**Hand-over after customer visit: ducted camera quadcopter**

The customer sells ready-built camera craft to small film crews, who fly indoors and close to people. They want a ducted quadcopter, flown by live video, that carries a full-size action camera. They expect to take 400 a year. It is a mid-priced product: cost matters, but a shaky picture loses the sale.

**It must carry or fit**
- Action camera: 158 g, 71 mm wide, two 3 mm folding fingers with a 5 mm cross hole.
- Battery: four cells, 14.8 V, 1,500 mAh, 180 g, XT60 plug. Crews change it between flights.
- The customer's video set: a 20 mm pilot camera, a 44 x 38 x 14.4 mm transmitter that gives off 7 W, and two 12.2 mm antennas with MMCX leads.

**Targets**
- Case space: 285 x 235 mm, 125 mm high, with the action camera on.
- Mass: 610 g at most with the action camera, without the battery.
- Full thrust: at least 2.5 times take-off weight at 14.8 V.
- Both cameras tilt from level to 30 degrees up, set by hand, and stay there.
- It survives 20 g in a level landing, and a 20 g forward bump on the action camera.
- A push of 8 N on a duct must not bring it into the blades.
- No visible shake in the picture.
- Dry weather only, air up to 40 °C. Full throttle comes in bursts of seconds.
- Crews change propellers with hand tools. They would like to change a broken duct too.

**Our side**
We are a small workshop for light mechanical and electronic goods. We have no means of cutting carbon laminate, and we can't print soft, rubbery plastics.

# The design

**What the loads come to**

The brief's 610 g plus a 180 g battery would be 790 g at take-off. My estimate for this layout is higher, about 700 g and 880 g, so I size everything for 880 g, or 8.6 N. Thrust of 2.5 times that is 21.6 N, or 5.4 N a rotor. For the structure I take 10 N a rotor, which leaves room for a fresh pack.

A level landing at 20 g puts 0.88 × 20 × 9.81 / 4 = 43 N on each corner. The battery presses on its deck with 35 N, and a bump pushes the action camera forward with 31 N.

**Four rotors in a 285 by 235 mm case**

Propeller diameter is the first choice. At the case's limit a 97 mm propeller would fit, and ideal hover power would fall by 12%. But its inertia grows with about the fifth power of diameter, so it nearly doubles, and changes of rotor speed are this craft's only steering. The ducts would also grow by about 25% in area. A 76 mm propeller answers faster but needs 12% more hover power. I take 85 mm with six blades.

The motors stand 154 mm apart across and 109.6 mm along, a 189 mm diagonal. That leaves 8 mm between the front and rear ducts, and a 52 mm lane for the body. The diagonal pairs turn opposite ways, so torque differences give yaw.

**One duct, four times**

A single moulding with all four ducts would need a tool for a 256 by 211 mm part, and one crack would scrap it all. Separate ducts, 101.5 mm across the lip, come from one cavity. The same piece fits every corner, because the motor's screw cross lets it turn in 90 degree steps.

Duct and motor bolt to the same arm pad, so arm bending doesn't change the 1 mm tip gap. Only the duct's own flexing does. Its 1.6 mm polycarbonate wall therefore stands on three struts with keels below and gussets running up the bore. I estimate that about 10 N on the lip closes the gap.

Under each hub a 5 mm rim serves as the landing foot. The lowest screw tips stay 3 mm off the floor.

**A frame without carbon**

Glass laminate is the light option. It would save about 48 g, which still misses the mass target, and an arm would have under a third of the stiffness. Aluminium 7075-T6 is stiff, and it also serves as the heat sink. All plates and arms are milled from sheet and black anodised.

- **Arms:** 4 mm thick, 11.5 mm at the neck, clamped 43 mm from the motor. Stiffness is 3 × 71,000 × 61 / 43³, about 160 N/mm. At 3 mm it would be about 70.
- **Bottom plate:** 3 mm, with ears over the arm roots and 2 mm pockets that save about 21 g.
- **Middle plate:** clamps the arms from below. It is 6061-T6, soft enough for press nuts.
- **Top plate:** 2 mm, on six 20 mm standoffs.

**Putting the electronics in line**

Stacking the transmitter over the boards would need a bay of about 33 mm and lift the camera to the case's limit. In line, 20 mm is enough: the board stack with its screws takes 18 mm, and the transmitter on its pad takes 14.9 mm.

The speed controller can lose about 29 W in a burst. Two gap pads, 1.7 K/W together, lead that into the bottom plate with a 49 K drop. The transmitter lies on the same plate through a 0.5 mm thermal pad. The bay stays open at the sides, since only dry weather is asked for.

**Rotor drive**

Without help from the duct, six newtons through an 85 mm disc takes at least 6^1.5 / √(2 × 1.2 × 0.00567) = 126 W. If half the shaft power is lost, that is about 250 W, or 0.08 N m at 30,000 rpm. A bought 2207.5 outrunner wound for 2,500 rpm per volt gives 0.09 N m at 25 A, so it drives the propeller directly. Two 4 x 9 x 4 ball bearings carry the rotor. Each controller channel is rated for 25 A, with 35 A peaks.

**Two cameras that tilt and hold**

The action camera's fingers sit between three printed prongs, squeezed by an M5 cross screw. A bump gives 31 N × 33 mm = 1.0 N m. Four rubbing faces at 5 mm mean radius and friction of 0.2 need 260 N of clamp to hold it, which an M5 screw gives easily when new. Prongs and fingers are plastic and creep, so the clamp left after hours at 40 °C has to be measured. The prongs' tops stop the camera at 0 and 30 degrees.

The pilot camera hangs between two ears on M2 screws and needs under 0.02 N m. A sill and a wall are its stops.

The mounts, antenna holders and transmitter sleeve are sintered PA12. At 400 sets a year that needs no tooling. PA12 doesn't stretch, so the sleeves slide over the standoffs with 0.4 mm of play and O-rings under the top plate press them down.

**Balance and cables**

The camera's centre lies about 46 mm ahead of the middle, so the battery belongs about 158 × 46 / 180 = 40 mm behind it. The strap runs in slots from 9.5 to 74 mm behind the middle, so the pack can be slid to balance.

Motor leads are taped along the arms. The battery leads and capacitor share one cable tie, and the leads rise behind the tail. Antenna leads run inside their holders.

**Assembly and service**

1. Fit stack screws and standoffs to the bottom plate, then clamp the arms with the middle plate.
2. Slip each duct over its arm, set the motor on top and screw through from below. Headed sleeves carry the screws' preload past the plastic.
3. Fit the pads and boards, and solder the leads.
4. Fit the transmitter, pilot camera and antennas, then the top plate with the camera mount.
5. Fit the strap, propellers and action camera.

A propeller comes off with one 8 mm nut. The ducts go on before the motor leads are soldered, so a duct change may mean unsoldering.

**Check against the brief**

- **Case space:** met. 256 x 211 mm, and under 112 mm high at any camera tilt.
- **Mass:** missed. About 700 g against 610 g. The aluminium frame, about 140 g, is the main cause. Carbon plates and arms cut by an outside shop would save about 60 g and still miss, so the customer must tell us whether 700 g will do before we order the duct and propeller moulds or sheet for the frames.
- **Thrust:** to be tested. I expect 6 to 6.5 N a rotor at 14.8 V; 24 / 8.6 is 2.8 times the weight. Under the current limit, which is still to be set, that lasts 3 s at a time; then 17 / 8.6 = 2.0 times is left.
- **Tilt:** range met on both cameras. Holding under a bump is to be tested.
- **20 g landing:** to be tested. The arms and the bottom plate's ears hold by calculation, the ears with 43 × 62 / 17.7 = 150 MPa against 500. So does the top plate under the battery, with 35 × 86.5 / (4 × 14) = 54 MPa. The pocketed floor between the ears, the ducts and the printed mounts need a drop test.
- **20 g camera bump:** about 60 MPa in the top plate, against 500. The mount is to be tested.
- **8 N on a duct:** to be tested, with little in hand.
- **Picture:** to be tested. I estimate the first frame modes at 145 to 200 Hz, below hover speed, but hard PA12 mounts damp little. If the picture shakes, the action camera's mount needs bought rubber grommets, which the model lacks.
- **Heat at 40 °C:** to be tested. It relies on short bursts and rotor wash; long full-throttle runs on a bench are not allowed.
- **Battery change:** met, without tools: a hook-and-loop strap and the XT60 plug.
- **Propeller change:** met. **Duct change:** to be tried on the first craft.
- **Cost:** not costed. That has to be done before we order the moulds.

Two more weak spots remain. Bursts can reach 100 A through a plug rated at 60 A. The flight controller so far only watches the current. It must be set to allow 100 A for 3 s and then bring the current back to 60 A, which still gives about 24 × 0.6^(2/3) = 17 N, twice the weight. If a contact has 0.5 milliohm, it gives off 5 W in a burst and warms its 1.3 g brass pin by at most 5 × 3 / (1.3 × 0.38) = 30 K. The next burst must wait for 10 s below 30 A, so that bursts in a row heat the plug no more than a steady √((3 × 100² + 10 × 30²) / 13) = 55 A. The plug's temperature is to be tested.

The main fuse is missed, and the plug is the only isolator. Before any craft goes to a crew, the battery lead needs a fuse that rides out a burst but clears a short. Its rating has to be worked out from the 3 s burst and the pack's short-circuit current, because a fuse that blows too soon drops the craft. It also needs a place and a holder in the lead. The model doesn't have the fuse yet.

design.py (build123d, millimetres) builds the pieces and their assembly, and ends with product, the parts list, where each made piece names the folder of its shop programs. Its other words: bodies: what moves as one, the first standing still; joins: how the copies of a body hold; joints: a tree, each at 0 in the pose drawn; holds_by: the pair that keeps a setting, or hand, or load; flexible: thin and springy; stops: copies that meet at the end of a range; cables: drawn only; order: each copy with the way it comes from, and how far; show: about six seconds of the product at work; in_place: wound, tied or threaded where it sits; yearly: how many are made in a year; spec: the ratings, loads, sizes and flows of such a product; drives: what moves each axis; tools: tool points with their payload; balances: it walks, flies, swims or balances. Part 1 of 2:

FILE: design.py
from math import atan2, cos, degrees, hypot, radians, sin, sqrt, tan

from build123d import *

# Ducted camera quadcopter. The nose points to -y, its left side is +x.

# ---- Layout
MOTOR_X, MOTOR_Y = 77, 54.8  # 189 mm diagonal
FOOT_H, HUB_T, ARM_T = 5, 3, 4
BOTTOM_T, MIDDLE_T, TOP_T, BAY_H = 3, 5, 2, 20
ARM_Z = FOOT_H + HUB_T  # underside of the arms
MOTOR_Z = ARM_Z + ARM_T  # top of the arms, underside of the bottom plate
DECK_Z = MOTOR_Z + BOTTOM_T  # floor of the bay
ROOF_Z = DECK_Z + BAY_H  # underside of the top plate
TOP_Z = ROOF_Z + TOP_T
M3_CLEAR, M3, M2, M5 = 3.2, 3, 2, 5
FRONT_POST, MID_POST, REAR_POST = (17, -59), (18, -5.5), (13.3, 81)
STANDOFF_D, STANDOFF_THREAD = 5, 7.5  # round aluminium standoffs M3 x 20
TAP_DRILL, STANDOFF_EDGE = 2.5, 0.2
STACK_Y, STACK_PITCH, SMALL_STACK_PITCH, SMALL_STACK_HOLE = 22.5, 30.5, 20, 2.2

# ---- Arm; its own x runs outward through the motor
ARM_ANGLE, ARM_L, PAD_R, ARM_W, NECK_W = 36.7, 82.6, 14.5, 14, 11.5
ARM_ROOT = ARM_L - PAD_R  # from the motor
ARM_SCREWS = (48.5, 62)  # from the motor
NECK_FROM, NECK_AT, NECK_R, FLARE_R = 50, 30, 50, 40
MOTOR_CROSS, WIDE_CROSS, RELIEF_D = 16, 19, 7.5

# ---- Bottom plate
NOSE_Y, TAIL_Y, BODY_HALF, TAIL_HALF, WAIST_HALF = -63.5, 85.5, 21.5, 18.5, 23.5
EAR_END, EAR_W, CORNER_R, BLEND_R, EAR_ROOT_R = 43, 15, 4.5, 10, 7
POCKET_DEPTH, POCKET_R = 2, 3.5  # four pockets in the underside save the metal's weight
POCKET_SIDES = [[(10, -60.5), (15, -55.5), (15, -26.5)], [(14.5, -24.5), (14.5, 3)], [(8, 5), (15, 14), (15, 31), (8, 40)], [(15, 42.5), (15, 74), (7, 82.5)]]
HEAD_SEAT_D, HEAD_SEAT_DEPTH = 6.5, 1  # for the stack screws
HEAD_SEAT_RUN = 4  # the rear seats run out through the tail's edges

# ---- Middle plate
WING_T, ROOT_GAP, PRESS_NUT_HOLE = 3, 0.1, 4.2  # stepped for the arm roots
MIDDLE_WINDOW, MIDDLE_WAIST = (42, 19, 5), (24, 13)
MIDDLE_Z = ARM_Z - WING_T

# ---- Top plate
TOP_SIDE = [(BODY_HALF, NOSE_Y, CORNER_R), (BODY_HALF, -2, 10), (20.5, 3.5, 10), (22, 9, 10), (22, 75, 4), (17.5, 78, 3), (17.5, TAIL_Y, CORNER_R)]
CROSS_Y, RING_Y, RING_D, WINDOW_R = -33.5, 39, 17, 1.1
CROSS_END = [(0, 3.8), (11.8, 17.3), (-11.8, 17.3)]  # windows about CROSS_Y
CROSS_SIDE = [(3.3, 0), (15.3, -13.6), (15.3, 13.6)]
RING_END = [(0, 16), (7.8, 38), (-7.8, 38)]  # windows about RING_Y
RING_SIDE = [(3.5, 13), (10, 8.3), (10, 31.5)]
SLOT_X, SLOT_W, SLOT_FROM, SLOT_TO = 17.8, 3, 9.5, 74

# ---- Duct; its own z = 0 is the underside of its foot
THROAT_R, DUCT_WALL, DUCT_DRAFT = 43.5, 1.6, 1
RING_Z, THROAT_Z, LIP_R, LIP_ANGLE = ARM_Z + 15, ARM_Z + 26.3, 9.2, 71
STRUT_W, STRUT_BEND_AT, STRUT_TOP_R, STRUT_HUB_R = 5.6, 20, 4.5, 7
KEEL_W, KEEL_H = 4, 3  # a keel under each strut
GUSSET_W, GUSSET_FROM, GUSSET_UP = 5.4, 39, 9  # each strut runs out up the bore, below the blades
FOOT_R, FOOT_W, FOOT_DRAFT = 14, 1.8, 0.15  # the craft lands on this rim, with all screws 3 mm clear of the floor
HUB_FLOOR, HUB_HOLE_D = 1.85, 4.6
LIMITER_D, LIMITER_L, LIMITER_HEAD_D, LIMITER_HEAD_T = 4.5, 2, 7, 0.8  # these sleeves take the motor screws' preload off the plastic
CRUSH_RIBS, CRUSH_W, CRUSH = 3, 1, 0.1  # each sleeve's head flattens these ribs as it seats, and so holds the duct tight on the arm; drawn as moulded
SKIRT_R = THROAT_R - (THROAT_Z - RING_Z) * tan(radians(DUCT_DRAFT))
STRUT_R = ((SKIRT_R - STRUT_BEND_AT) ** 2 + (RING_Z - ARM_Z) ** 2) / (2 * (RING_Z - ARM_Z))

# ---- Propeller
PROP_D, BLADES, PROP_HUB_D, PROP_HUB_H = 85, 6, 11, 6
PROP_BORE = 5.02  # reamed: it centres the propeller on the motor's 5 mm shaft
BLADE_EDGE = 0.8  # blunt, so that the melt fills the tips
PROP_HUB_DRAFT, BLADE_ROOT_R = 0.1, 0.5
# radius, leading edge (y, z), trailing edge (y, z), thickness, camber; clockwise hand. The root bears about 30 MPa at 36,000 rpm.
BLADE = [(4, (-1.6, 4.9), (1.7, 1.2), 3, 0.1), (8, (-3.1, 5.1), (2.6, 1.1), 2.3, 0.3), (15, (-5.4, 5.3), (3.3, 1.1), 1.7, 0.5),
         (25, (-6.6, 5.2), (4.7, 1.3), 1.4, 0.7), (35, (-5.3, 4.9), (7.2, 1.6), 1.35, 0.7), (43, (-2.7, 4.3), (9.9, 1.8), 1.35, 0.6)]
NUT_FLANGE_D, NUT_AF, NUT_H, NUT_INSERT_D, NUT_INSERT_H = 10.8, 8, 6, 6.2, 1.2  # M5 flanged lock nut

# ---- Motor 2207.5; its own z = 0 is the mounting face
BELL_D, BELL_FROM, BELL_TO, SEAT_Z, SHAFT_TO, SPOKES, SPOKE_W, SPOKE_BLEND = 28, 8, 18, 20, 34, 3, 2.6, 1.5
BELL_RIM_R = 12.65  # where the spoked top meets the bell's rim
BASE_T, BASE_D, COLUMN_D, COLUMN_TO = 4, 27, 11, 16
STATOR_D, STACK_H, STATOR_Z, TEETH, TOOTH_W, YOKE_D, SHOE_T = 22, 7.5, 8.5, 12, 1.9, 13, 0.7
COIL_FROM, COIL_TO, COIL_W, COIL_OVER = 6.8, 10.1, 3.4, 1.4
MAGNETS, AIR_GAP, MAGNET_T, MAGNET_ARC, FLUX_T = 14, 0.15, 1.1, 17, 1.1
MAGNET_R = STATOR_D / 2 + AIR_GAP
FLUX_R = MAGNET_R + MAGNET_T
SHAFT_D, BEARING_D, BEARING_W, INNER_RING_D = 4, 9, 4, 5.6  # bearings 684 ZZ
BEARING_Z = (BASE_T, COLUMN_TO - BEARING_W)
SHAFT_FROM, SHAFT_BORE, WASHER_T = 3.2, 3, 0.5
COLLAR_D, COLLAR_TO = 7, 17.2  # the nut clamps propeller and bell against this collar
LEAD_D, LEAD_PITCH, LEAD_Z, LEAD_OUT = 1.8, 2, 1.9, 15  # 20 AWG silicone wire
TAPE_AT, TAPE_W, TAPE_T = 25, 9, 0.3

# ---- Action camera and its mount (GoPro fingers: 3 mm, 5 mm cross hole)
ACTION_PIVOT, ACTION_TILT, MOST_TILT = (0, -54, TOP_Z + 15), 14, 30
MOUNT_L, MOUNT_T, MOUNT_EDGE, PRONG_T, PRONG_GAP, PRONG_R, CROSS_HOLE = 27.5, 4, 1.2, 3, 3.2, 7.5, 5.4
MOUNT_REAR, MOUNT_HOLE = (13.6, -42.7), 3.4  # the rear screws pass through the front corners of the top plate's side windows
WASHER_D, M3_WASHER_T = 7, 0.5  # ISO 7089
PRONG_HEEL = 13  # behind the pivot, under the camera
PRONGS_W = 3 * PRONG_T + 2 * PRONG_GAP
ACTION_W, ACTION_H, ACTION_D, ACTION_R, ACTION_EDGE, ACTION_UP = 71, 49.5, 27, 9.5, 3, 8.6
SCREEN_AT, SCREEN_SIZE, BACK_SCREEN_SIZE, GLASS_T = (-15.5, 29), (29.5, 30.5), (61, 41), 0.6
LENS_AT, LENS_COVER, LENS_OUT, LENS_WINDOW, LENS_D = (18, 32.5), 31, 5.5, 27, 15.5
SHUTTER_X, MIC_AT, MIC_PITCH = -15, (18, 11), 2.1
SEAM, BEZEL_D, COVER_D, DISPLAY_SIZE = 0.25, 3.6, 3.8, (24, 24.5)

# ---- Pilot camera and its mount; the camera's origin is its pivot
PILOT_PIVOT, PILOT_TILT = (0, -76, DECK_Z + 11), 15
PILOT_W, PILOT_FRONT, PILOT_BACK, PILOT_UP, PILOT_SCREWS = 20, -4.5, 7.5, 3, 15.4
BARREL_D, BARREL_FROM, BARREL_TO, PILOT_GLASS_D = 14.5, -8, -14.5, 8.5
EAR_T, EAR_HOLE, EAR_SLOT_R = 2.5, 2.4, 6  # the screws spring the ears onto the camera's sides
PRINT_PLAY, CORD_D, CORD_SQUEEZE = 0.4, 2, 0.4  # the sleeves slide on freely, and the top plate presses each down through an O-ring
SLEEVE_D, SLEEVE_H, SLEEVE_SLOT, WALL_H = 9, BAY_H - CORD_D + CORD_SQUEEZE, (4, 12), BAY_H - 0.3
PILOT_EAR = [(-60, 0, 0), (-67, 0, 4), (-83, 8, 7), (-83, 24.5, 8), (-66, WALL_H, 3), (-60, WALL_H, 0)]
WALL_FRONT, WALL_BACK, WALL_WINDOW = -63.2, -60, (14, 10)  # the camera's back stops on the wall at 30 degrees
SILL_H = 8.5  # and on this sill at 0

# ---- Antennas; a holder's origin is the foot of its standoff
HOLDER_Y, HOLDER_Z, HOLDER_D, HOLDER_BORE = 5.5, 12, 9, 4.4  # an MMCX plug passes round the bend
HOLDER_FROM, HOLDER_RUN, HOLDER_R, HOLDER_ANGLE = 1.5, 10, 29, 69
CONE_L, CUP_L, CUP_D = 7, 19, 14.5
LATCH_W, LATCH_L, LATCH_SLIT, LATCH_BARB, LATCH_IN, LATCH_OUT = 5, 9, 0.8, 0.5, 25, 30  # hard nylon can't stretch over the antenna, so a finger on the rear side holds it
PUSH_WINDOW = (4, 7)  # a blade lifts the antenna out through this
ANTENNA_D, ANTENNA_EDGE, COAX_D = 12.2, 1.2, 1.4

# ---- Video unit: it lies on a thermal pad on the bottom plate, and foam presses it down through its sleeve
VIDEO_W, VIDEO_L, VIDEO_H, VIDEO_Y = 38, 44, 14.4, (FRONT_POST[1] + MID_POST[1]) / 2
HEAT_PAD = (32, 36, 0.5)
VIDEO_Z = DECK_Z + HEAT_PAD[2] + VIDEO_H / 2
CASE_WALL, CASE_LIP, CASE_BAR, CASE_RAIL, CASE_LEAD_IN, REAR_LIP_W = 1.6, 2.7, 6.5, 1.5, 0.6, 13
TONGUE_PLAY, TONGUE_W, FLAT_OUT = 0.3, 4, 0.2
CASE_Z = VIDEO_Z + VIDEO_H / 2  # underside of the sleeve's top
VIDEO_FOAM = (24, 6, ROOF_Z - CASE_Z - CASE_WALL)  # 5 mm foam, drawn squeezed by 30%
MMCX_X, MMCX_UP, MMCX_D, MMCX_L, MMCX_IN, MMCX_NOSE_D, FERRULE_D, FERRULE_L = 9.5, 4.5, 3.6, 11.5, 3, 2.4, 2.6, 4.5  # straight MMCX crimp plug
VIDEO_PORT_DOWN, VIDEO_PORT, PORT_DEPTH, PORT_PLUG_L = 3.5, (11, 3.5), 2, 3.5
CAMERA_PORT_X, CAMERA_PORT_DOWN, CAMERA_PORT, CAMERA_PLUG_L = -6, 4.5, (8, 3), 5
USB_AT, USB_SIZE, USB_DEPTH, CARD_SLOT = (15.8, 0.8), (8.4, 2.6), 6.2, (11.5, 1.2)  # USB Type-C, toward the open left side between the ducts

# ---- Board stack
BOARD_T, BOARD_HOLE, GROMMET_D, GROMMET_H, M3_NUT_H, THIN_NUT_H = 1.6, 4, 6.4, 6, 2.4, 1.5
GROMMET_Z = DECK_Z + THIN_NUT_H
ESC_Z = GROMMET_Z + (GROMMET_H - BOARD_T) / 2
FC_Z = ESC_Z + GROMMET_H
ESC_W, ESC_L, ESC_TAB, FC_W, FC_L, BOARD_R = 42, 41, (26, 9.5), 37.5, 39, 3
PHASE_X, PHASE_PITCH = 19, 3.9  # motor pads on both side edges
FET_X = 14.2  # a row of transistors on both faces, inside each row of motor pads
GAP_PAD = (8, 23, ESC_Z - DECK_Z)  # a soft 4 mm pad, drawn squeezed, leads each row's heat into the bottom plate
BATTERY_PAD, BATTERY_HOLE = (7.5, 25.5), 3.6
CAP_D, CAP_L, CAP_LEG, CAP_PITCH, CAP_PAD_Y, CAP_HOLE = 10, 20, 0.6, 5, 26.5, 0.9
CAP_UP, CAP_AHEAD = 3, 5  # its axis over the board, and its end from its holes
CAP_Z = ESC_Z + BOARD_T + CAP_UP
TIE_Y, TIE_X, TIE_W, TIE_T, TIE_SLOPE, TIE_HEAD = 64, 10.2, 2.5, 1, 29, (3.6, 4.7, 5)  # one tie anchors the battery leads and the capacitor
LINK_WAYS, VIDEO_X, RADIO_X, SOCKET_Y = 9, 4.5, -5, 16.5  # JST SH sockets, 1 mm pitch: the link in front, video and receiver behind
SOCKET_D, SOCKET_H, PLUG_OUT, PLUG_GRIP = 4.3, 2.9, 1.8, 0.03
RECEIVER_AT, RECEIVER_SIZE, FOAM_T = (0, 80), (18, 11, 4), 1
DIPOLE_L, DIPOLE_D, STEM_D, STEM_R, STEM_DROOP = 58, 2.6, 3.4, 12, 75  # the receiver's T antenna hangs free behind the tail

# ---- Battery strap and plug
STRAP_Y, STRAP_W, STRAP_T = 59.5, 15, 1.2
BUCKLE_X, BUCKLE_Z, BUCKLE_H, BUCKLE_WIRE = 17.5, TOP_Z + 31.5, 11, 1.6
PLUG_AT, PLUG_YAW, PLUG_ROLL = (1, 25.5, TOP_Z + 33), 5, -30
XT60_W, XT60_H, XT60_L, XT60_PITCH, SHEATH_L, BATTERY_LEAD_D = 15.6, 8.2, 16.5, 7.2, 13, 4  # Amass XT60H; 12 AWG
PLUS, MINUS = 1, -1  # sides in x, on the plug and on the board: an XT60's square side is plus, its bevelled side minus

ON_FLOOR = (Align.CENTER, Align.CENTER, Align.MIN)


def both(x, y):
    """A place and its mirror image on the craft's other side."""
    return [(x, y), (-x, y)]


def polar(r, angle, about=(0, 0)):
    return (about[0] + r * cos(radians(angle)), about[1] + r * sin(radians(angle)))


def on_arm(back, aside=0):
    """A place on the rear left arm: so far back from its motor, and so far to its rear side."""
    return polar(aside, ARM_ANGLE + 90, polar(-back, ARM_ANGLE, (MOTOR_X, MOTOR_Y)))


def four(x, y):
    return both(x, y) + both(x, -y)


def rounded(corners):
    """A sketch through corners (x, y, radius)."""
    with BuildSketch() as sketch:
        with BuildLine():
            FilletPolyline(*[c[:2] for c in corners], radius=[c[2] for c in corners], close=True)
        make_face()
    return sketch.sketch


def mirrored(side):
    return side + [(-x, y, r) for x, y, r in reversed(side)]


def meet(back, aside, x=None, y=None):
    """Where the arm's edge, so far aside of its axis, crosses a line of that x or y."""
    px, py = on_arm(back, aside)
    return (x, py + (x - px) * tan(radians(ARM_ANGLE))) if y is None else (px + (y - py) / tan(radians(ARM_ANGLE)), y)


def fore(corner):
    return (corner[0], -corner[1], *corner[2:])


POSTS = both(*FRONT_POST) + both(*MID_POST) + both(*REAR_POST)
ARM_HOLES = [p for back in ARM_SCREWS for p in four(*on_arm(back))]
STACK = [(x, STACK_Y + y) for x, y in four(STACK_PITCH / 2, STACK_PITCH / 2)]
SMALL_STACK = [(x, STACK_Y + y) for x, y in four(SMALL_STACK_PITCH / 2, SMALL_STACK_PITCH / 2)]
# front left, front right, rear left, rear right
MOTORS = both(MOTOR_X, -MOTOR_Y) + both(MOTOR_X, MOTOR_Y)
ARM_TURNS = [-ARM_ANGLE, 180 + ARM_ANGLE, ARM_ANGLE, 180 - ARM_ANGLE]
DUCT_TURNS = [180, 0, 270, 270]
MOTOR_TURNS = [90, 0, 180, 270]  # the leads leave toward the arm
BELL_TURNS = [8, 105, 90, 10]
PROP_TURNS = [10, -3, 22, 12]


def bottom_pockets():
    return [rounded(mirrored([(x, y, POCKET_R) for x, y in side])) for side in POCKET_SIDES]


def make_bottom_plate():
    half = EAR_W / 2
    ear = [(*meet(EAR_END, -half, x=WAIST_HALF), BLEND_R), (*on_arm(EAR_END, -half), CORNER_R), (*on_arm(EAR_END, half), CORNER_R)]
    side = [(BODY_HALF, NOSE_Y, CORNER_R), (*fore(meet(EAR_END, half, x=BODY_HALF)), EAR_ROOT_R), *[fore(c) for c in reversed(ear)],
            *ear, (*meet(EAR_END, half, x=TAIL_HALF), EAR_ROOT_R), (TAIL_HALF, TAIL_Y, CORNER_R)]
    with BuildPart() as plate:
        extrude(rounded(mirrored(side)), BOTTOM_T)
        with Locations(*POSTS, *ARM_HOLES, *STACK, *both(TIE_X, TIE_Y)):
            Hole(M3_CLEAR / 2)
        with Locations(*SMALL_STACK):
            Hole(SMALL_STACK_HOLE / 2)
        for pocket in bottom_pockets():
            extrude(pocket, POCKET_DEPTH, (0, 0, 1), mode=Mode.SUBTRACT)
        with BuildSketch():
            with Locations(*STACK):
                Circle(HEAD_SEAT_D / 2)
            with Locations(*both(STACK_PITCH / 2 + HEAD_SEAT_RUN / 2, STACK_Y + STACK_PITCH / 2)):
                Rectangle(HEAD_SEAT_RUN, HEAD_SEAT_D)
        extrude(amount=HEAD_SEAT_DEPTH, mode=Mode.SUBTRACT)
    return plate.part


def middle_outline():
    half = ARM_W / 2
    wing = [(*meet(EAR_END, -half, x=MIDDLE_WAIST[0]), CORNER_R), (*on_arm(EAR_END, -half), CORNER_R), (*on_arm(EAR_END, half), CORNER_R),
            (*meet(EAR_END, half, y=MIDDLE_WAIST[1]), BLEND_R)]
    return rounded(mirrored([fore(c) for c in reversed(wing)] + wing))


def make_middle_plate():
    step = ARM_ROOT + ROOT_GAP
    with BuildPart() as plate:
        extrude(middle_outline(), MIDDLE_T)
        for (x, y), turn in zip(MOTORS, ARM_TURNS):  # the arm roots butt against these steps
            with Locations(Pos(x, y, WING_T) * Rot(Z=turn)):
                Box(2 * step, ARM_W + 6, MIDDLE_T, align=ON_FLOOR, mode=Mode.SUBTRACT)
        with Locations(*ARM_HOLES):
            Hole(PRESS_NUT_HOLE / 2)
        with BuildSketch():  # a key reaches the screws above through this
            RectangleRounded(*MIDDLE_WINDOW)
        extrude(amount=MIDDLE_T, mode=Mode.SUBTRACT)
    return plate.part


def make_top_plate():
    with BuildPart() as plate:
        extrude(rounded(mirrored(TOP_SIDE)), TOP_T)
        windows = [[(x, CROSS_Y + s * y) for x, y in CROSS_END] for s in (1, -1)]
        windows += [[(s * x, CROSS_Y + y) for x, y in CROSS_SIDE] for s in (1, -1)]
        windows += [[(x, RING_Y + s * y) for x, y in RING_END] for s in (1, -1)]
        windows += [[(s * x, RING_Y + t * y) for x, y in RING_SIDE] for s, t in four(1, 1)]
        for window in windows:
            extrude(rounded([(x, y, WINDOW_R) for x, y in window]), TOP_T, mode=Mode.SUBTRACT)
        with BuildSketch():
            with Locations((0, RING_Y)):
                Circle(RING_D / 2)
            with Locations(*both(SLOT_X, (SLOT_FROM + SLOT_TO) / 2)):
                SlotOverall(SLOT_TO - SLOT_FROM, SLOT_W, rotation=90)
        extrude(amount=TOP_T, mode=Mode.SUBTRACT)
        with Locations(*POSTS):
            Hole(M3_CLEAR / 2)
    return plate.part


def make_arm():
    """One piece for all corners: turned over, it serves the other hand."""
    reach = hypot(NECK_AT - 8, NECK_W / 2)
    tangent = polar(PAD_R, degrees(atan2(NECK_W / 2, 8 - NECK_AT)) - degrees(atan2(sqrt(reach**2 - PAD_R**2), PAD_R)))
    side = [(-ARM_ROOT, ARM_W / 2, 1.5), (-NECK_FROM, ARM_W / 2, NECK_R), (-NECK_FROM + 10, NECK_W / 2, NECK_R), (8 - NECK_AT, NECK_W / 2, FLARE_R), (*tangent, 0)]
    with BuildPart() as arm:
        with BuildSketch():
            add(rounded(side + [fore(c) for c in reversed(side)]))
            Circle(PAD_R)
            Circle(RELIEF_D / 2, mode=Mode.SUBTRACT)
            with PolarLocations((MOTOR_CROSS + WIDE_CROSS) / 4, 4, ARM_ANGLE):  # motor patterns of 16 and 19 mm
                SlotCenterToCenter((WIDE_CROSS - MOTOR_CROSS) / 2, M3_CLEAR, mode=Mode.SUBTRACT)
        extrude(amount=ARM_T)
        with Locations(*[(-back, 0) for back in ARM_SCREWS]):
            Hole(M3_CLEAR / 2)
    return arm.part


def make_standoff():
    with BuildPart() as post:
        Cylinder(STANDOFF_D / 2, BAY_H, align=ON_FLOOR)
        chamfer(post.edges().filter_by(GeomType.CIRCLE), STANDOFF_EDGE)
        Hole(TAP_DRILL / 2)
        for end in (Plane.XY.offset(BAY_H), -Plane.XY):
            with Locations(end):
                CounterSinkHole(M3 / 2, M3 / 2 + 0.15, STANDOFF_THREAD, 90)
    return post.part


# ---- Duct and propellers
def duct_inside():
    """The duct's inner face from the axis to the lip's rim, as edges in (r, z)."""
    centre = (THROAT_R + LIP_R, THROAT_Z)
    bead = polar(LIP_R - DUCT_WALL / 2, 180 - LIP_ANGLE, centre)
    with BuildLine() as line:
        flat = Line((0, ARM_Z), (STRUT_BEND_AT, ARM_Z))
        bend = RadiusArc(flat @ 1, (SKIRT_R, RING_Z), -STRUT_R)
        bore = Line(bend @ 1, (THROAT_R, THROAT_Z))
        flare = RadiusArc(bore @ 1, polar(LIP_R, 180 - LIP_ANGLE, centre), LIP_R)
        RadiusArc(flare @ 1, polar(DUCT_WALL / 2, 0, bead), DUCT_WALL / 2)
    return line.line, polar(DUCT_WALL / 2, 0, bead)


def under_strut(depth, r):
    """The point at radius r on the arc that lies so deep under a strut's inner face."""
    return (r, ARM_Z + STRUT_R - sqrt((STRUT_R + depth) ** 2 - (r - STRUT_BEND_AT) ** 2))


def strut_band(width, lean):
    """The room of a rib along +x: so wide at the arm's underside, its sides leaning out by that angle."""
    return Plane.YZ * rounded(mirrored([(width / 2 + (z - ARM_Z) * tan(radians(lean)), z, 0) for z in (0, THROAT_Z)]))


def strut_ribs():
    keel_r = SKIRT_R + DUCT_WALL - 0.4
    heel, low = under_strut(HUB_T + KEEL_H, keel_r - 0.1), FOOT_H - KEEL_H
    with BuildPart() as keel:
        with BuildSketch(Plane.XZ):
            with BuildLine():
                Polyline((STRUT_BEND_AT, low), (FOOT_R - FOOT_W / 2, low), (FOOT_R - FOOT_W / 2, FOOT_H + 1), (STRUT_BEND_AT, FOOT_H + 1))
                RadiusArc((STRUT_BEND_AT, FOOT_H + 1), under_strut(HUB_T - 1, keel_r), -STRUT_R - HUB_T + 1)
                Line(under_strut(HUB_T - 1, keel_r), heel)
                RadiusArc(heel, (STRUT_BEND_AT, low), STRUT_R + HUB_T + KEEL_H)
            make_face()
        extrude(amount=STRUT_W, both=True)
        extrude(strut_band(KEEL_W, DUCT_DRAFT), THROAT_R + 5, (1, 0, 0), mode=Mode.INTERSECT)
    with BuildPart() as gusset:
        with BuildSketch(Plane.XZ):
            Polygon(under_strut(0.5, GUSSET_FROM), (THROAT_R + 0.5, RING_Z - 2), (THROAT_R + 0.5, RING_Z + GUSSET_UP), align=None)
        extrude(amount=STRUT_W, both=True)
        extrude(strut_band(GUSSET_W, -DUCT_DRAFT), THROAT_R + 5, (1, 0, 0), mode=Mode.INTERSECT)
    return [keel.part, gusset.part]


def crush_rib():  # a vee under the hub's floor, along +x from a screw hole
    with BuildPart() as rib:
        with BuildSketch(Plane.YZ.offset(LIMITER_HEAD_D / 2)):
            Polygon((0, ARM_Z - LIMITER_L - CRUSH), *both(CRUSH_W / 2, ARM_Z - HUB_FLOOR), align=None)
        extrude(amount=-LIMITER_HEAD_D / 4)
    return rib.part


def make_duct():
    inside, rim = duct_inside()
    under = polar(LIP_R - DUCT_WALL, 180 - LIP_ANGLE, (THROAT_R + LIP_R, THROAT_Z))
    heel = under_strut(HUB_T, SKIRT_R + DUCT_WALL - 0.1)
    lean, ribs, crush = RING_Z * tan(radians(DUCT_DRAFT)), strut_ribs(), crush_rib()
    with BuildPart() as duct:
        with BuildSketch(Plane.XZ):  # a bowl, which the windows turn into ring, struts and hub
            with BuildLine():
                add(inside)
                RadiusArc(rim, under, DUCT_WALL / 2)
                RadiusArc(under, (THROAT_R + DUCT_WALL, THROAT_Z), DUCT_WALL - LIP_R)
                Line((THROAT_R + DUCT_WALL, THROAT_Z), heel)
                RadiusArc(heel, (STRUT_BEND_AT, FOOT_H), STRUT_R + HUB_T)
                Polyline((STRUT_BEND_AT, FOOT_H), (0, FOOT_H), (0, ARM_Z))
            make_face()
        revolve(axis=Axis.Z)
        with BuildPart(mode=Mode.INTERSECT):
            with Locations((0, 0, RING_Z)):
                Cylinder(2 * THROAT_R, THROAT_Z, align=ON_FLOOR)
            half = [(STRUT_W / 2, 0, 0), (STRUT_W / 2 + lean, RING_Z, STRUT_TOP_R), (STRUT_W + STRUT_TOP_R, RING_Z, 0), (STRUT_W + STRUT_TOP_R, RING_Z + 1, 0)]
            for turn in (0, 120, 240):
                extrude(Rot(Z=turn) * (Plane.YZ * rounded(mirrored(half))), THROAT_R + 5)
            with BuildSketch() as hub:
                Circle(PAD_R)
                with PolarLocations(PAD_R, 3):
                    Rectangle(PAD_R + 2, STRUT_W - 0.1)
                fillet([v for v in hub.vertices() if abs(hypot(v.X, v.Y) - PAD_R) < 0.01], STRUT_HUB_R)
            extrude(amount=ARM_Z + 1)
        with BuildSketch(Plane.XZ):
            Polygon((0, 0), (FOOT_R - FOOT_DRAFT, 0), (FOOT_R, FOOT_H), (0, FOOT_H), align=None)
        revolve(axis=Axis.Z)
        with PolarLocations(0, 3):
            add(ribs)
        Cone(FOOT_R - FOOT_W + FOOT_DRAFT, FOOT_R - FOOT_W, ARM_Z - HUB_FLOOR, align=ON_FLOOR, mode=Mode.SUBTRACT)
        with PolarLocations(MOTOR_CROSS / 2, 4):
            with PolarLocations(0, CRUSH_RIBS, 180):
                add(crush)
            Hole(HUB_HOLE_D / 2)
    return duct.part


def make_limiter():  # its origin is under its head
    with BuildPart() as limiter:
        Cylinder(LIMITER_D / 2, LIMITER_L, align=ON_FLOOR)
        chamfer(limiter.edges().group_by(Axis.Z)[-1], 0.15)
        Cylinder(LIMITER_HEAD_D / 2, LIMITER_HEAD_T, align=(Align.CENTER, Align.CENTER, Align.MAX))
        Hole(M3_CLEAR / 2)
    return limiter.part


def blade_section(r, lead, trail, thick, camber):
    mid_y, mid_z = (lead[0] + trail[0]) / 2, (lead[1] + trail[1]) / 2 + camber
    steep = hypot(1, (lead[1] - trail[1]) / (lead[0] - trail[0]))
    back, face = [[(r, lead[0], lead[1] + s * BLADE_EDGE / 2), (r, mid_y, mid_z + s * thick * min(steep, 1.1) / 2), (r, trail[0], trail[1] + s * BLADE_EDGE / 2)] for s in (1, -1)]
    return Face(Wire([Edge.make_three_point_arc(*back), Edge.make_line(back[2], face[2]), Edge.make_three_point_arc(*face[::-1]), Edge.make_line(face[0], back[0])]))


def make_propeller_cw():
    with BuildPart() as blade:
        loft([blade_section(*station) for station in BLADE])
        Cylinder(PROP_D / 2, 4 * PROP_HUB_H, mode=Mode.INTERSECT)
    with BuildPart() as prop:
        Cone(PROP_HUB_D / 2, PROP_HUB_D / 2 - PROP_HUB_DRAFT, PROP_HUB_H, align=ON_FLOOR, rotation=(0, 0, 180 / BLADES))
        with PolarLocations(0, BLADES):
            add(blade.part)
        hub = prop.faces().filter_by(GeomType.CONE)[0]
        fillet([edge for wire in hub.inner_wires() for edge in wire.edges() if edge.length > 2 * BLADE_EDGE], BLADE_ROOT_R)
        Hole(PROP_BORE / 2)
    return prop.part


def make_propeller_ccw():
    with BuildPart() as prop:
        add(make_propeller_cw())
        mirror(about=Plane.XZ, mode=Mode.REPLACE)
    return prop.part


def make_prop_nut():
    with BuildPart() as nut:
        with BuildSketch():
            RegularPolygon(NUT_AF / 2, 6, major_radius=False)
        extrude(amount=4.2)
        with BuildSketch(Plane.XZ):
            add(rounded([(0, 0, 0), (NUT_FLANGE_D / 2, 0, 0), (NUT_FLANGE_D / 2, 0.9, 0), (3.8, 1.7, 0), (3.8, NUT_H, 0.8), (0, NUT_H, 0)]))
        revolve(axis=Axis.Z)
        with Locations((0, 0, NUT_H)):
            CounterBoreHole(M5 / 2, NUT_INSERT_D / 2, NUT_INSERT_H)
    return nut.part


def make_nut_insert():
    return ring(NUT_INSERT_D, M5, NUT_INSERT_H - 0.1, NUT_H - NUT_INSERT_H)


# ---- Motor, bought as one unit
def ring(outer, inner, height, z=0):
    with BuildPart() as part:
        with BuildSketch(Plane.XY.offset(z)):
            Circle(outer / 2)
            Circle(inner / 2, mode=Mode.SUBTRACT)
        extrude(amount=height)
    return part.part


def make_motor_base():
    with BuildPart() as base:
        with BuildSketch(Plane.XZ):
            Polygon((0, 0), (BASE_D / 2 - 2.5, 0), (BASE_D / 2, BASE_T), (BASE_D / 2, BELL_FROM - 0.5), (BASE_D / 2 - 1, BELL_FROM - 0.5), (BASE_D / 2 - 1.5, BASE_T),
                    (COLUMN_D / 2 + 0.5, BASE_T), (COLUMN_D / 2 + 0.5, STATOR_Z), (COLUMN_D / 2, STATOR_Z), (COLUMN_D / 2, COLUMN_TO), (0, COLUMN_TO), align=None)
        revolve(axis=Axis.Z)
        with PolarLocations(BASE_D / 2 - 0.5, 4, 45):  # open between the four arms
            Cylinder(6, BASE_T + 0.5, align=ON_FLOOR, mode=Mode.SUBTRACT)
        with PolarLocations(MOTOR_CROSS / 2, 4):
            Cylinder(M3 / 2, BASE_T, align=ON_FLOOR, mode=Mode.SUBTRACT)
        Hole(BEARING_D / 2 - 0.7)  # the shoulder between the bearings
        Cylinder(BEARING_D / 2, BEARING_Z[0] + BEARING_W, align=ON_FLOOR, mode=Mode.SUBTRACT)
        with Locations((0, 0, BEARING_Z[1])):
            Cylinder(BEARING_D / 2, BEARING_W, align=ON_FLOOR, mode=Mode.SUBTRACT)
    return base.part


def make_stator_core():  # a stack of 0.2 mm laminations
    with BuildPart() as core:
        with BuildSketch(Plane.XY.offset(STATOR_Z)):
            Circle(STATOR_D / 2)
            Circle(STATOR_D / 2 - SHOE_T, mode=Mode.SUBTRACT)
            with PolarLocations(STATOR_D / 2, TEETH, 180 / TEETH):
                Rectangle(3, 1.2, mode=Mode.SUBTRACT)
            with PolarLocations(STATOR_D / 4, TEETH):
                Rectangle(STATOR_D / 2 - SHOE_T, TOOTH_W)
            Circle(YOKE_D / 2)
            Circle(COLUMN_D / 2, mode=Mode.SUBTRACT)
        extrude(amount=STACK_H)
    return core.part


def make_winding():
    """Twelve coils, the ring of wire that links them, and the sleeve in which the three leads leave."""
    with BuildPart() as coil:
        with BuildSketch(Plane.YZ.offset(COIL_FROM)):
            with Locations((0, STATOR_Z + STACK_H / 2)):
                RectangleRounded(COIL_W, STACK_H + 2 * COIL_OVER, COIL_OVER)
                Rectangle(TOOTH_W, STACK_H, mode=Mode.SUBTRACT)
        extrude(amount=COIL_TO - COIL_FROM)
    link_z = STATOR_Z - COIL_OVER - 0.6
    with BuildPart() as winding:
        add(ring(2 * COIL_TO - 1, 2 * COIL_FROM + 1, 1, link_z))
        with PolarLocations(0, TEETH):
            add(coil.part)
        with BuildSketch(Plane.XZ.rotated((0, 0, 45))):
            low, high = LEAD_Z - LEAD_D / 2 - 0.2, LEAD_Z + LEAD_D / 2 + 0.2
            add(rounded([(8.2, link_z + 0.5, 0), (8.2, low, 1.5), (LEAD_OUT, low, 0), (LEAD_OUT, high, 0), (9.4, high, 0.5), (9.4, link_z + 0.5, 0)]))
        extrude(amount=LEAD_PITCH * 1.2, both=True)
    return winding.part


def make_bearing_outer():
    return ring(BEARING_D, INNER_RING_D + 0.1, BEARING_W)


def make_bearing_inner():
    return ring(INNER_RING_D, SHAFT_D, BEARING_W)


def make_motor_bell():
    rim_r, hub_r = FLUX_R + FLUX_T, PROP_HUB_D / 2
    ledge = STATOR_Z + STACK_H + 0.5
    with BuildPart() as bell:
        with BuildSketch(Plane.XZ):
            Polygon((hub_r - 1, BELL_TO - 0.2), (BELL_RIM_R, BELL_TO - 0.2), (BELL_RIM_R, BELL_TO - 1), (BELL_D / 2 - 0.5, BELL_TO - 1), (BELL_D / 2 - 0.5, BELL_TO), (BELL_RIM_R - 1, BELL_TO + 0.9), (hub_r - 1, SEAT_Z - 0.3), align=None)
        revolve(axis=Axis.Z)
        with BuildSketch() as windows:
            Circle(BELL_RIM_R - 0.3)
            Circle(hub_r + 0.2, mode=Mode.SUBTRACT)
            with PolarLocations(BELL_D / 4, SPOKES):
                Rectangle(BELL_D / 2, SPOKE_W, mode=Mode.SUBTRACT)
            fillet(windows.vertices(), SPOKE_BLEND)
        extrude(amount=SEAT_Z, mode=Mode.SUBTRACT)
        with BuildSketch(Plane.XZ):
            Polygon((rim_r, BELL_FROM), (BELL_D / 2, BELL_FROM), (BELL_D / 2, BELL_TO - 0.4), (BELL_D / 2 - 0.4, BELL_TO), (BELL_RIM_R - 0.1, BELL_TO), (BELL_RIM_R - 0.1, ledge), (rim_r, ledge), align=None)
            Polygon((M5 / 2, COLLAR_TO), (hub_r - 1, COLLAR_TO), (hub_r, BELL_TO - 0.4), (hub_r, SEAT_Z), (M5 / 2, SEAT_Z), align=None)
        revolve(axis=Axis.Z)
    return bell.part


def make_flux_ring():
    return ring(2 * (FLUX_R + FLUX_T), 2 * FLUX_R, STATOR_Z + STACK_H + 0.5 - BELL_FROM, BELL_FROM)


def make_magnet():
    with BuildPart() as magnet:
        with BuildSketch(Plane.XZ):
            with Locations((MAGNET_R, STATOR_Z)):
                Rectangle(MAGNET_T, STACK_H, align=(Align.MIN, Align.MIN))
        revolve(axis=Axis.Z, revolution_arc=MAGNET_ARC)
    return magnet.part


def make_motor_shaft():
    with BuildPart() as shaft:
        with BuildSketch(Plane.XZ):
            Polygon((M2 / 2, SHAFT_FROM), (SHAFT_D / 2, SHAFT_FROM), (SHAFT_D / 2, COLUMN_TO), (INNER_RING_D / 2 - 0.1, COLUMN_TO), (COLLAR_D / 2, COLUMN_TO + 0.6),
                    (COLLAR_D / 2, COLLAR_TO), (M5 / 2, COLLAR_TO), (M5 / 2, SHAFT_TO - 0.4), (M5 / 2 - 0.4, SHAFT_TO),
                    (SHAFT_BORE / 2, SHAFT_TO), (SHAFT_BORE / 2, SEAT_Z + 2), (M2 / 2, SEAT_Z + 1), align=None)
        revolve(axis=Axis.Z)
    return shaft.part


def make_shaft_ring():  # an O-ring that preloads the bearings, drawn squeezed
    with BuildPart() as o_ring:
        with BuildSketch(Plane.XZ):
            with Locations(((SHAFT_D + INNER_RING_D) / 4, (SHAFT_FROM + BASE_T) / 2)):
                RectangleRounded((INNER_RING_D - SHAFT_D) / 2, BASE_T - SHAFT_FROM, 0.3)
        revolve(axis=Axis.Z)
    return o_ring.part


def make_shaft_washer():
    return ring(INNER_RING_D + 0.8, M2 + 0.1, WASHER_T, SHAFT_FROM - WASHER_T)


def make_shaft_screw():
    with BuildPart() as screw:
        with Locations(Pos(Z=SHAFT_FROM - WASHER_T) * Rot(X=180)):
            add(socket_screw(M2, 5, 3.8, 2, 1.5))
    return screw.part


def make_wire_tape():
    half, high = NECK_W / 2 + 0.8, ARM_T + LEAD_D + 0.4
    with BuildPart() as tape:
        for grow, mode in ((TAPE_T, Mode.ADD), (0, Mode.SUBTRACT)):
            side = [(half + grow, -grow, 0), (half + grow, ARM_T + grow / 2, 0), (1.6 * LEAD_PITCH + grow / 2, high + grow, 1)]
            extrude(Plane.YZ * rounded(mirrored(side)), TAPE_W / 2, both=True, mode=mode)
    return tape.part


def post_bore():
    """What a sleeve lacks: its bore, flared at both ends."""
    r = (STANDOFF_D + PRINT_PLAY) / 2
    with BuildPart() as bore:
        with BuildSketch(Plane.XZ):
            Polygon((0, 0), (r + 0.4, 0), (r, 0.4), (r, SLEEVE_H - 0.3), (r + 0.3, SLEEVE_H), (0, SLEEVE_H), align=None)
        revolve(axis=Axis.Z)
    return bore.part


def make_sleeve_ring():  # O-ring 5 x 2
    with BuildPart() as o_ring:
        Torus((STANDOFF_D + CORD_D) / 2, CORD_D / 2)
    return o_ring.part


def make_action_mount():
    """Its origin is on the top plate, on the craft's centre."""
    y, z = ACTION_PIVOT[1], ACTION_PIVOT[2] - TOP_Z
    with BuildPart() as mount:
        with BuildSketch():
            with Locations((0, NOSE_Y + MOUNT_L / 2)):
                RectangleRounded(2 * BODY_HALF, MOUNT_L, CORNER_R)
        extrude(amount=MOUNT_T)
        chamfer(mount.edges().group_by(Axis.Z)[-1], MOUNT_EDGE)
        with BuildSketch(Plane.YZ):
            top = z + ACTION_UP - 0.05  # the camera stops on the prongs' tops at 0 and at 30 degrees
            ridge = ACTION_UP * tan(radians(MOST_TILT / 2))
            add(rounded([(y - PRONG_R, MOUNT_T, 0), (y + PRONG_HEEL, MOUNT_T, 0), (y + PRONG_HEEL, top - (PRONG_HEEL - ridge) * tan(radians(MOST_TILT)), 1),
                         (y + ridge, top, ACTION_UP), (y - PRONG_R, top, 2.5)]))
            with Locations((y, z)):
                Circle(CROSS_HOLE / 2, mode=Mode.SUBTRACT)
        extrude(amount=PRONGS_W / 2, both=True)
        with Locations(*[(x, y, z - PRONG_R - 0.7) for x, y in both((PRONG_T + PRONG_GAP) / 2, y)]):
            Box(PRONG_GAP, 3 * PRONG_HEEL, 3 * PRONG_R, align=ON_FLOOR, mode=Mode.SUBTRACT)
        with Locations(*both(*FRONT_POST), *both(*MOUNT_REAR)):
            Hole(MOUNT_HOLE / 2)
    return mount.part


def make_pilot_mount():
    """Its origin is on the bottom plate, on the craft's centre."""
    y, z = PILOT_PIVOT[1], PILOT_PIVOT[2] - DECK_Z
    with BuildPart() as mount:
        with BuildSketch():
            with Locations(*both(*FRONT_POST)):
                Circle(SLEEVE_D / 2)
            with Locations((0, (WALL_FRONT + WALL_BACK) / 2)):
                Rectangle(2 * FRONT_POST[0], WALL_BACK - WALL_FRONT)
        extrude(amount=WALL_H)
        with Locations((0, y + PILOT_BACK + 0.05)):
            Box(PILOT_W + EAR_T, WALL_FRONT - y - PILOT_BACK, SILL_H, align=(Align.CENTER, Align.MIN, Align.MIN))
        with BuildSketch(Plane.XZ.offset(-WALL_BACK)):  # the camera's lead and its plug pass here
            with Locations((0, z)):
                RectangleRounded(*WALL_WINDOW, 4)
        extrude(amount=WALL_BACK - y, mode=Mode.SUBTRACT)
        for x in (PILOT_W / 2, -PILOT_W / 2 - EAR_T):
            with BuildSketch(Plane.YZ.offset(x)):
                add(rounded(PILOT_EAR))
                with Locations((y, z)):
                    Circle(EAR_HOLE / 2, mode=Mode.SUBTRACT)
                SlotArc(Edge.make_three_point_arc(*[polar(EAR_SLOT_R, 90 - a, (y, z)) for a in (0, MOST_TILT / 2, MOST_TILT)]), EAR_HOLE, mode=Mode.SUBTRACT)
            extrude(amount=EAR_T)
        for side in (1, -1):  # a slot opens each sleeve toward the front and outside
            with BuildSketch(Plane((side * FRONT_POST[0], FRONT_POST[1], BAY_H / 2), x_dir=(0, 0, 1), z_dir=(side * 0.5, -1, 0))):
                SlotOverall(SLEEVE_SLOT[1], SLEEVE_SLOT[0])
            extrude(amount=SLEEVE_D, mode=Mode.SUBTRACT)
        with Locations(*both(*FRONT_POST)):
            add(post_bore(), mode=Mode.SUBTRACT)
            with Locations((0, 0, SLEEVE_H)):  # the O-rings' seats
                Cylinder(SLEEVE_D / 2 + 0.3, CORD_D, align=ON_FLOOR, mode=Mode.SUBTRACT)
    return mount.part


HOLDER_BEND = (HOLDER_RUN, HOLDER_Z + HOLDER_R)
HOLDER_NECK = polar(HOLDER_R, HOLDER_ANGLE - 90, HOLDER_BEND)
CUP = Plane((HOLDER_NECK[0], HOLDER_Y, HOLDER_NECK[1]), x_dir=(0, 1, 0), z_dir=(cos(radians(HOLDER_ANGLE)), 0, sin(radians(HOLDER_ANGLE))))


def cup_barb():
    """The latch's head; its origin is in the cup's mouth. Its lower slope lies on the antenna's rounded edge."""
    bore, tip = (ANTENNA_D + PRINT_PLAY) / 2, ANTENNA_D / 2 - LATCH_BARB
    touch_r, touch_z = polar(ANTENNA_EDGE, LATCH_OUT, (ANTENNA_D / 2 - ANTENNA_EDGE, -ANTENNA_EDGE))
    root_z, tip_z = (touch_z + (touch_r - r) / tan(radians(LATCH_OUT)) for r in (bore + 0.1, tip))
    top = tip_z + (bore - tip) / tan(radians(LATCH_IN))
    with BuildPart() as barb:
        with BuildSketch(Plane.XZ):
            Polygon((bore + 0.1, root_z), (CUP_D / 2, root_z), (CUP_D / 2, top), (bore, top), (tip, tip_z), align=None)
        revolve(axis=Axis.Z)
        Box(CUP_D, LATCH_W + LATCH_SLIT, CUP_L, align=(Align.MIN, Align.CENTER, Align.CENTER), mode=Mode.INTERSECT)
    return barb.part


def make_antenna_holder_left():
    with BuildLine(Plane.XZ.offset(-HOLDER_Y)) as way:
        run = Line((HOLDER_FROM, HOLDER_Z), (HOLDER_RUN, HOLDER_Z))
        RadiusArc((HOLDER_RUN, HOLDER_Z), HOLDER_NECK, -HOLDER_R)
    mouth = Plane((HOLDER_FROM, HOLDER_Y, HOLDER_Z), z_dir=(1, 0, 0))
    with BuildPart() as holder:
        with BuildSketch(mouth):
            Circle(HOLDER_D / 2)
        sweep(path=way.line)
        with Locations(CUP):
            Cone(HOLDER_D / 2, CUP_D / 2, CONE_L, align=ON_FLOOR)
        with Locations(CUP.offset(CONE_L)):
            Cylinder(CUP_D / 2, CUP_L, align=ON_FLOOR)
        Cylinder(SLEEVE_D / 2, SLEEVE_H, align=ON_FLOOR)
        with Locations((0, 0, CASE_Z - DECK_Z - 0.5)):  # a flat on the video sleeve's tongue stops it swinging
            Box(SLEEVE_D / 2 + FLAT_OUT, SLEEVE_D, CASE_WALL + 1, align=(Align.MAX, Align.CENTER, Align.MIN))
        with BuildSketch(Plane.XY.offset(HOLDER_Z)):  # a web from sleeve to tube
            Polygon((HOLDER_FROM, -SLEEVE_D / 2 + 0.8), (HOLDER_RUN + 3, HOLDER_Y - 2), (HOLDER_FROM, HOLDER_Y - 2), align=None)
        extrude(amount=HOLDER_D / 2 - 1.5, both=True)
        with BuildSketch(mouth):
            Circle(HOLDER_BORE / 2)
        sweep(path=way.line, mode=Mode.SUBTRACT)
        with Locations(mouth):
            Cylinder(HOLDER_BORE / 2, SLEEVE_D, align=(Align.CENTER, Align.CENTER, Align.MAX), mode=Mode.SUBTRACT)
        with Locations(CUP):
            Cone(HOLDER_BORE / 2, ANTENNA_D / 2 - 2, CONE_L + 1, align=ON_FLOOR, mode=Mode.SUBTRACT)
        with Locations(CUP.offset(CONE_L + 1)):
            Cylinder((ANTENNA_D + PRINT_PLAY) / 2, CUP_L, align=ON_FLOOR, mode=Mode.SUBTRACT)
        with Locations(CUP.offset(CONE_L + CUP_L)):
            add(cup_barb())
            with GridLocations(0, LATCH_W + LATCH_SLIT, 1, 2):
                Box(CUP_D, LATCH_SLIT, 2 * LATCH_L, align=(Align.MIN, Align.CENTER, Align.CENTER), mode=Mode.SUBTRACT)
        with BuildSketch(Plane(CUP.offset(CONE_L).origin, x_dir=CUP.y_dir, z_dir=CUP.x_dir)):
            RectangleRounded(*PUSH_WINDOW, 1.5)
        extrude(amount=CUP_D, mode=Mode.SUBTRACT)
        add(post_bore(), mode=Mode.SUBTRACT)
    return holder.part


def make_antenna_holder_right():
    with BuildPart() as holder:
        add(make_antenna_holder_left())
        mirror(about=Plane.YZ, mode=Mode.REPLACE)
    return holder.part

def make_video_sleeve():
    """An open frame on the video unit's top; its lips hold the unit, and its tongues lie between the standoffs' sleeves. Its origin is on that top."""
    side, end = (VIDEO_W + PRINT_PLAY) / 2, (VIDEO_L + PRINT_PLAY) / 2
    front, rear = FRONT_POST[0] - SLEEVE_D / 2 - TONGUE_PLAY, MID_POST[0] - SLEEVE_D / 2 - FLAT_OUT - TONGUE_PLAY
    nose, tail = WALL_BACK + TONGUE_PLAY - VIDEO_Y, MID_POST[1] + SLEEVE_D / 2 - VIDEO_Y
    outline = [(front, nose, 0.5), (front, -VIDEO_L / 2, 0), (side + CASE_WALL, -VIDEO_L / 2, 0), (side + CASE_WALL, VIDEO_L / 2, 0),
               (rear, VIDEO_L / 2, 0), (rear, tail, 0.5), (rear - TONGUE_W, tail, 0.5), (rear - TONGUE_W, end + CASE_WALL, 1)]
    with BuildPart() as sleeve:
        with BuildSketch():
            add(rounded(mirrored(outline)))
            RectangleRounded(VIDEO_W - 2 * CASE_RAIL, VIDEO_L - 2 * CASE_BAR, 2, mode=Mode.SUBTRACT)
        extrude(amount=CASE_WALL)
        for turn, out, length in ((0, side, VIDEO_L), (180, side, VIDEO_L), (90, end, REAR_LIP_W), (270, end, 2 * front)):
            with BuildSketch(Plane.XZ.rotated((0, 0, turn))):
                Polygon((out, 0), (out, CASE_LEAD_IN - CASE_LIP), (out + CASE_LEAD_IN, -CASE_LIP), (out + CASE_WALL, -CASE_LIP), (out + CASE_WALL, 0), align=None)
            extrude(amount=length / 2, both=True)
    return sleeve.part


def slab(length, width, height):
    with BuildPart() as pad:
        Box(length, width, height, align=ON_FLOOR)
    return pad.part


# ---- Boards; their origin is the middle of the stack
def esc_outline():
    side = [(ESC_W / 2, -ESC_L / 2, BOARD_R), (ESC_W / 2, ESC_L / 2, BOARD_R), (ESC_TAB[0] / 2, ESC_L / 2, 1), (ESC_TAB[0] / 2, ESC_L / 2 + ESC_TAB[1], BOARD_R / 2)]
    return rounded(mirrored(side))


def fc_outline():
    return rounded(mirrored([(FC_W / 2, -FC_L / 2, BOARD_R), (FC_W / 2, FC_L / 2, BOARD_R)]))


def make_speed_controller():
    with BuildPart() as board:
        extrude(esc_outline(), BOARD_T)
        with GridLocations(STACK_PITCH, STACK_PITCH, 2, 2):
            Hole(BOARD_HOLE / 2)
        with Locations(*both(*BATTERY_PAD)):
            Hole(BATTERY_HOLE / 2)
        with Locations(*both(CAP_PITCH / 2, CAP_PAD_Y)):
            Hole(CAP_HOLE / 2)
    return board.part


def make_flight_controller():
    with BuildPart() as board:
        extrude(fc_outline(), BOARD_T)
        with GridLocations(STACK_PITCH, STACK_PITCH, 2, 2):
            Hole(BOARD_HOLE / 2)
    return board.part


def make_grommet():
    with BuildPart() as grommet:
        Cylinder(GROMMET_D / 2, GROMMET_H, align=ON_FLOOR)
        chamfer(grommet.edges().filter_by(GeomType.CIRCLE), 0.4)
        add(ring(GROMMET_D, BOARD_HOLE, BOARD_T, (GROMMET_H - BOARD_T) / 2), mode=Mode.SUBTRACT)
        Hole(M3 / 2 + 0.02)
    return grommet.part


def make_capacitor():
    """It lies behind the speed controller; its origin is on the board, between its two holes."""
    up, start = CAP_UP, CAP_AHEAD
    with BuildPart() as cap:
        with Locations(Pos(0, start, up) * Rot(X=-90)):
            Cylinder(CAP_D / 2, CAP_L, align=ON_FLOOR)
        fillet(cap.edges().filter_by(GeomType.CIRCLE), 0.6)
        for x in (CAP_PITCH / 2, -CAP_PITCH / 2):
            with BuildLine() as leg:
                FilletPolyline((x, 0, -BOARD_T - 0.5), (x, 0, up), (x, start + 1, up), radius=1.2)
            with BuildSketch(Plane((x, 0, -BOARD_T - 0.5))):
                Circle(CAP_LEG / 2)
            sweep(path=leg.line)
    return cap.part


def make_capacitor_pad():  # 5 mm foam, drawn squeezed by a third
    return slab(CAP_D, CAP_L - 6, CAP_Z - CAP_D / 2 - DECK_Z)


def make_cable_tie():  # through the bottom plate, over both leads and the capacitor
    with BuildPart() as tie:
        for grow, mode in ((TIE_T, Mode.ADD), (0, Mode.SUBTRACT)):
            x, ridge = TIE_X - TIE_T / 2 + grow, CAP_Z + (CAP_D / 2 + grow) / cos(radians(TIE_SLOPE))
            side = [(x, MOTOR_Z + POCKET_DEPTH - grow, 0.05 + grow), (x, ridge - x * tan(radians(TIE_SLOPE)), BATTERY_LEAD_D / 2 + grow)]
            extrude(Plane.XZ * rounded(side + [(0, ridge, CAP_D / 2 + grow)] + mirrored(side)[2:]), TIE_W / 2, both=True, mode=mode)
        with Locations((TIE_X - TIE_T / 2, 0, DECK_Z + 1)):
            Box(*TIE_HEAD, align=(Align.MIN, Align.CENTER, Align.MIN))
    return tie.part


def socket(ways):
    """JST SH, side entry; it stands on z = 0 and opens toward -y."""
    with BuildPart() as body:
        Box(ways + 2, SOCKET_D, SOCKET_H, align=ON_FLOOR)
        with Locations((0, -1, 0.5)):
            Box(ways + 0.8, SOCKET_D - 1, SOCKET_H - 1, align=ON_FLOOR, mode=Mode.SUBTRACT)
    return body.part


def plug(ways):
    with BuildPart() as body:
        with Locations((0, SOCKET_D / 2 - 1.5, 0.5)):
            Box(ways + 0.8 + PLUG_GRIP, SOCKET_D - 1.5, SOCKET_H - 1, align=(Align.CENTER, Align.MAX, Align.MIN))
        with Locations((0, -SOCKET_D / 2, 0.2)):
            Box(ways + 1.6, PLUG_OUT, SOCKET_H - 0.4, align=(Align.CENTER, Align.MAX, Align.MIN))
    return body.part


def make_receiver():  # a board in shrink sleeve
    with BuildPart() as receiver:
        Box(*RECEIVER_SIZE, align=ON_FLOOR)
        fillet(receiver.edges().filter_by(Axis.X), 1)
    return receiver.part


def make_receiver_antenna():  # its origin is where it leaves the receiver
    with BuildLine(Plane.YZ) as stem:
        JernArc((0, 0), (1, 0), STEM_R, -STEM_DROOP)
    with BuildPart() as dipole:
        with Locations(Pos(0, *polar(STEM_R, 90 - STEM_DROOP, (0, -STEM_R))) * Rot(X=-STEM_DROOP)):
            Cylinder(DIPOLE_D / 2, DIPOLE_L, rotation=(0, 90, 0))
            fillet(dipole.edges().filter_by(GeomType.CIRCLE), 0.8)
            Box(3 * STEM_D, STEM_D + 0.6, STEM_D + 0.6)
        with BuildSketch(Plane.XZ):
            Circle(STEM_D / 2)
        sweep(path=stem.line)
    return dipole.part


def make_foam_tape():
    return slab(RECEIVER_SIZE[0] - 2, RECEIVER_SIZE[1] - 2, FOAM_T)


# ---- Video link, bought
def make_video_unit():
    with BuildPart() as unit:
        with BuildSketch(Plane.XZ):
            RectangleRounded(VIDEO_W, VIDEO_H, 1)
        extrude(amount=VIDEO_L / 2, both=True)
        with Locations((0, 0, VIDEO_H / 2), (0, 0, -VIDEO_H / 2)):  # cooling grooves
            with GridLocations(3, 0, 9, 1):
                Box(1.2, VIDEO_L - 10, 1.2, mode=Mode.SUBTRACT)
        with Locations(*[Plane((x, VIDEO_L / 2, MMCX_UP), z_dir=(0, 1, 0)) for x, _ in both(MMCX_X, 0)]):  # antenna sockets
            Hole(MMCX_NOSE_D / 2, MMCX_IN)
        with Locations((0, VIDEO_L / 2, -VIDEO_PORT_DOWN)):  # harness socket
            Box(VIDEO_PORT[0], 2 * PORT_DEPTH, VIDEO_PORT[1], mode=Mode.SUBTRACT)
        with Locations((CAMERA_PORT_X, -VIDEO_L / 2, -CAMERA_PORT_DOWN)):  # camera socket
            Box(CAMERA_PORT[0], 2 * PORT_DEPTH, CAMERA_PORT[1], mode=Mode.SUBTRACT)
        with BuildSketch(Plane.YZ.offset(VIDEO_W / 2)):  # USB socket and card slot
            with Locations(USB_AT):
                SlotOverall(*USB_SIZE)
            Rectangle(*CARD_SLOT)
        extrude(amount=-USB_DEPTH, mode=Mode.SUBTRACT)
    return unit.part


def make_antenna_plug():  # along +y from its nose
    nose, body, ferrule = (MMCX_NOSE_D + PLUG_GRIP) / 2, MMCX_D / 2, FERRULE_D / 2
    with BuildPart() as plug_body:
        with BuildSketch():
            Polygon((0, 0), (nose - 0.3, 0), (nose, 0.3), (nose, MMCX_IN), (body, MMCX_IN), (body, MMCX_L - FERRULE_L), (ferrule, MMCX_L - FERRULE_L), (ferrule, MMCX_L), (0, MMCX_L), align=None)
        revolve(axis=Axis.Y)
    return plug_body.part


def make_camera_plug():  # along -y; its lead leaves toward +x
    with BuildPart() as body:
        Box(CAMERA_PORT[0] + PLUG_GRIP, CAMERA_PLUG_L, CAMERA_PORT[1], align=(Align.CENTER, Align.MAX, Align.CENTER))
        chamfer(body.faces().sort_by(Axis.Y)[-1].edges(), 0.3)
    return body.part


def make_harness_plug():  # along +y
    with BuildPart() as body:
        Box(VIDEO_PORT[0] + PLUG_GRIP, PORT_PLUG_L, VIDEO_PORT[1], align=(Align.CENTER, Align.MIN, Align.CENTER))
        Box(VIDEO_PORT[0] - 2, 2 * PORT_PLUG_L, 1.2, mode=Mode.SUBTRACT)  # the wires run in to their contacts
    return body.part


def make_antenna():
    with BuildPart() as head:
        Cylinder(ANTENNA_D / 2, CUP_L - 1, align=ON_FLOOR)
        fillet(head.edges().group_by(Axis.Z)[-1], ANTENNA_EDGE)
        chamfer(head.edges().group_by(Axis.Z)[0], 0.6)
        with Locations((0, 0, -3)):
            Cone(1.5, 2.5, 3, align=ON_FLOOR)
    return head.part


def facing(y, x=0, z=0):
    """A sketch plane at that y that looks forward, toward -y."""
    return Plane((x, y, z), x_dir=(1, 0, 0), z_dir=(0, -1, 0))


def seam(plane, size, radius):
    """What a seam takes from the skin of a rounded box."""
    with BuildPart() as groove:
        with BuildSketch(plane):
            RectangleRounded(size[0] + 0.2, size[1] + 0.2, radius + 0.1)
            RectangleRounded(size[0] - 2 * SEAM, size[1] - 2 * SEAM, radius - SEAM, mode=Mode.SUBTRACT)
        extrude(amount=SEAM)
    return groove.part


def make_housing_screw():
    """The head of one of the pilot camera's own screws."""
    with BuildPart() as head:
        Cylinder(1.35, 1, align=ON_FLOOR)
        chamfer(head.edges().group_by(Axis.Z)[-1], 0.2)
        with BuildSketch(Plane.XY.offset(1)):
            RegularPolygon(0.65, 6, major_radius=False)
        extrude(amount=-0.6, mode=Mode.SUBTRACT)
    return head.part
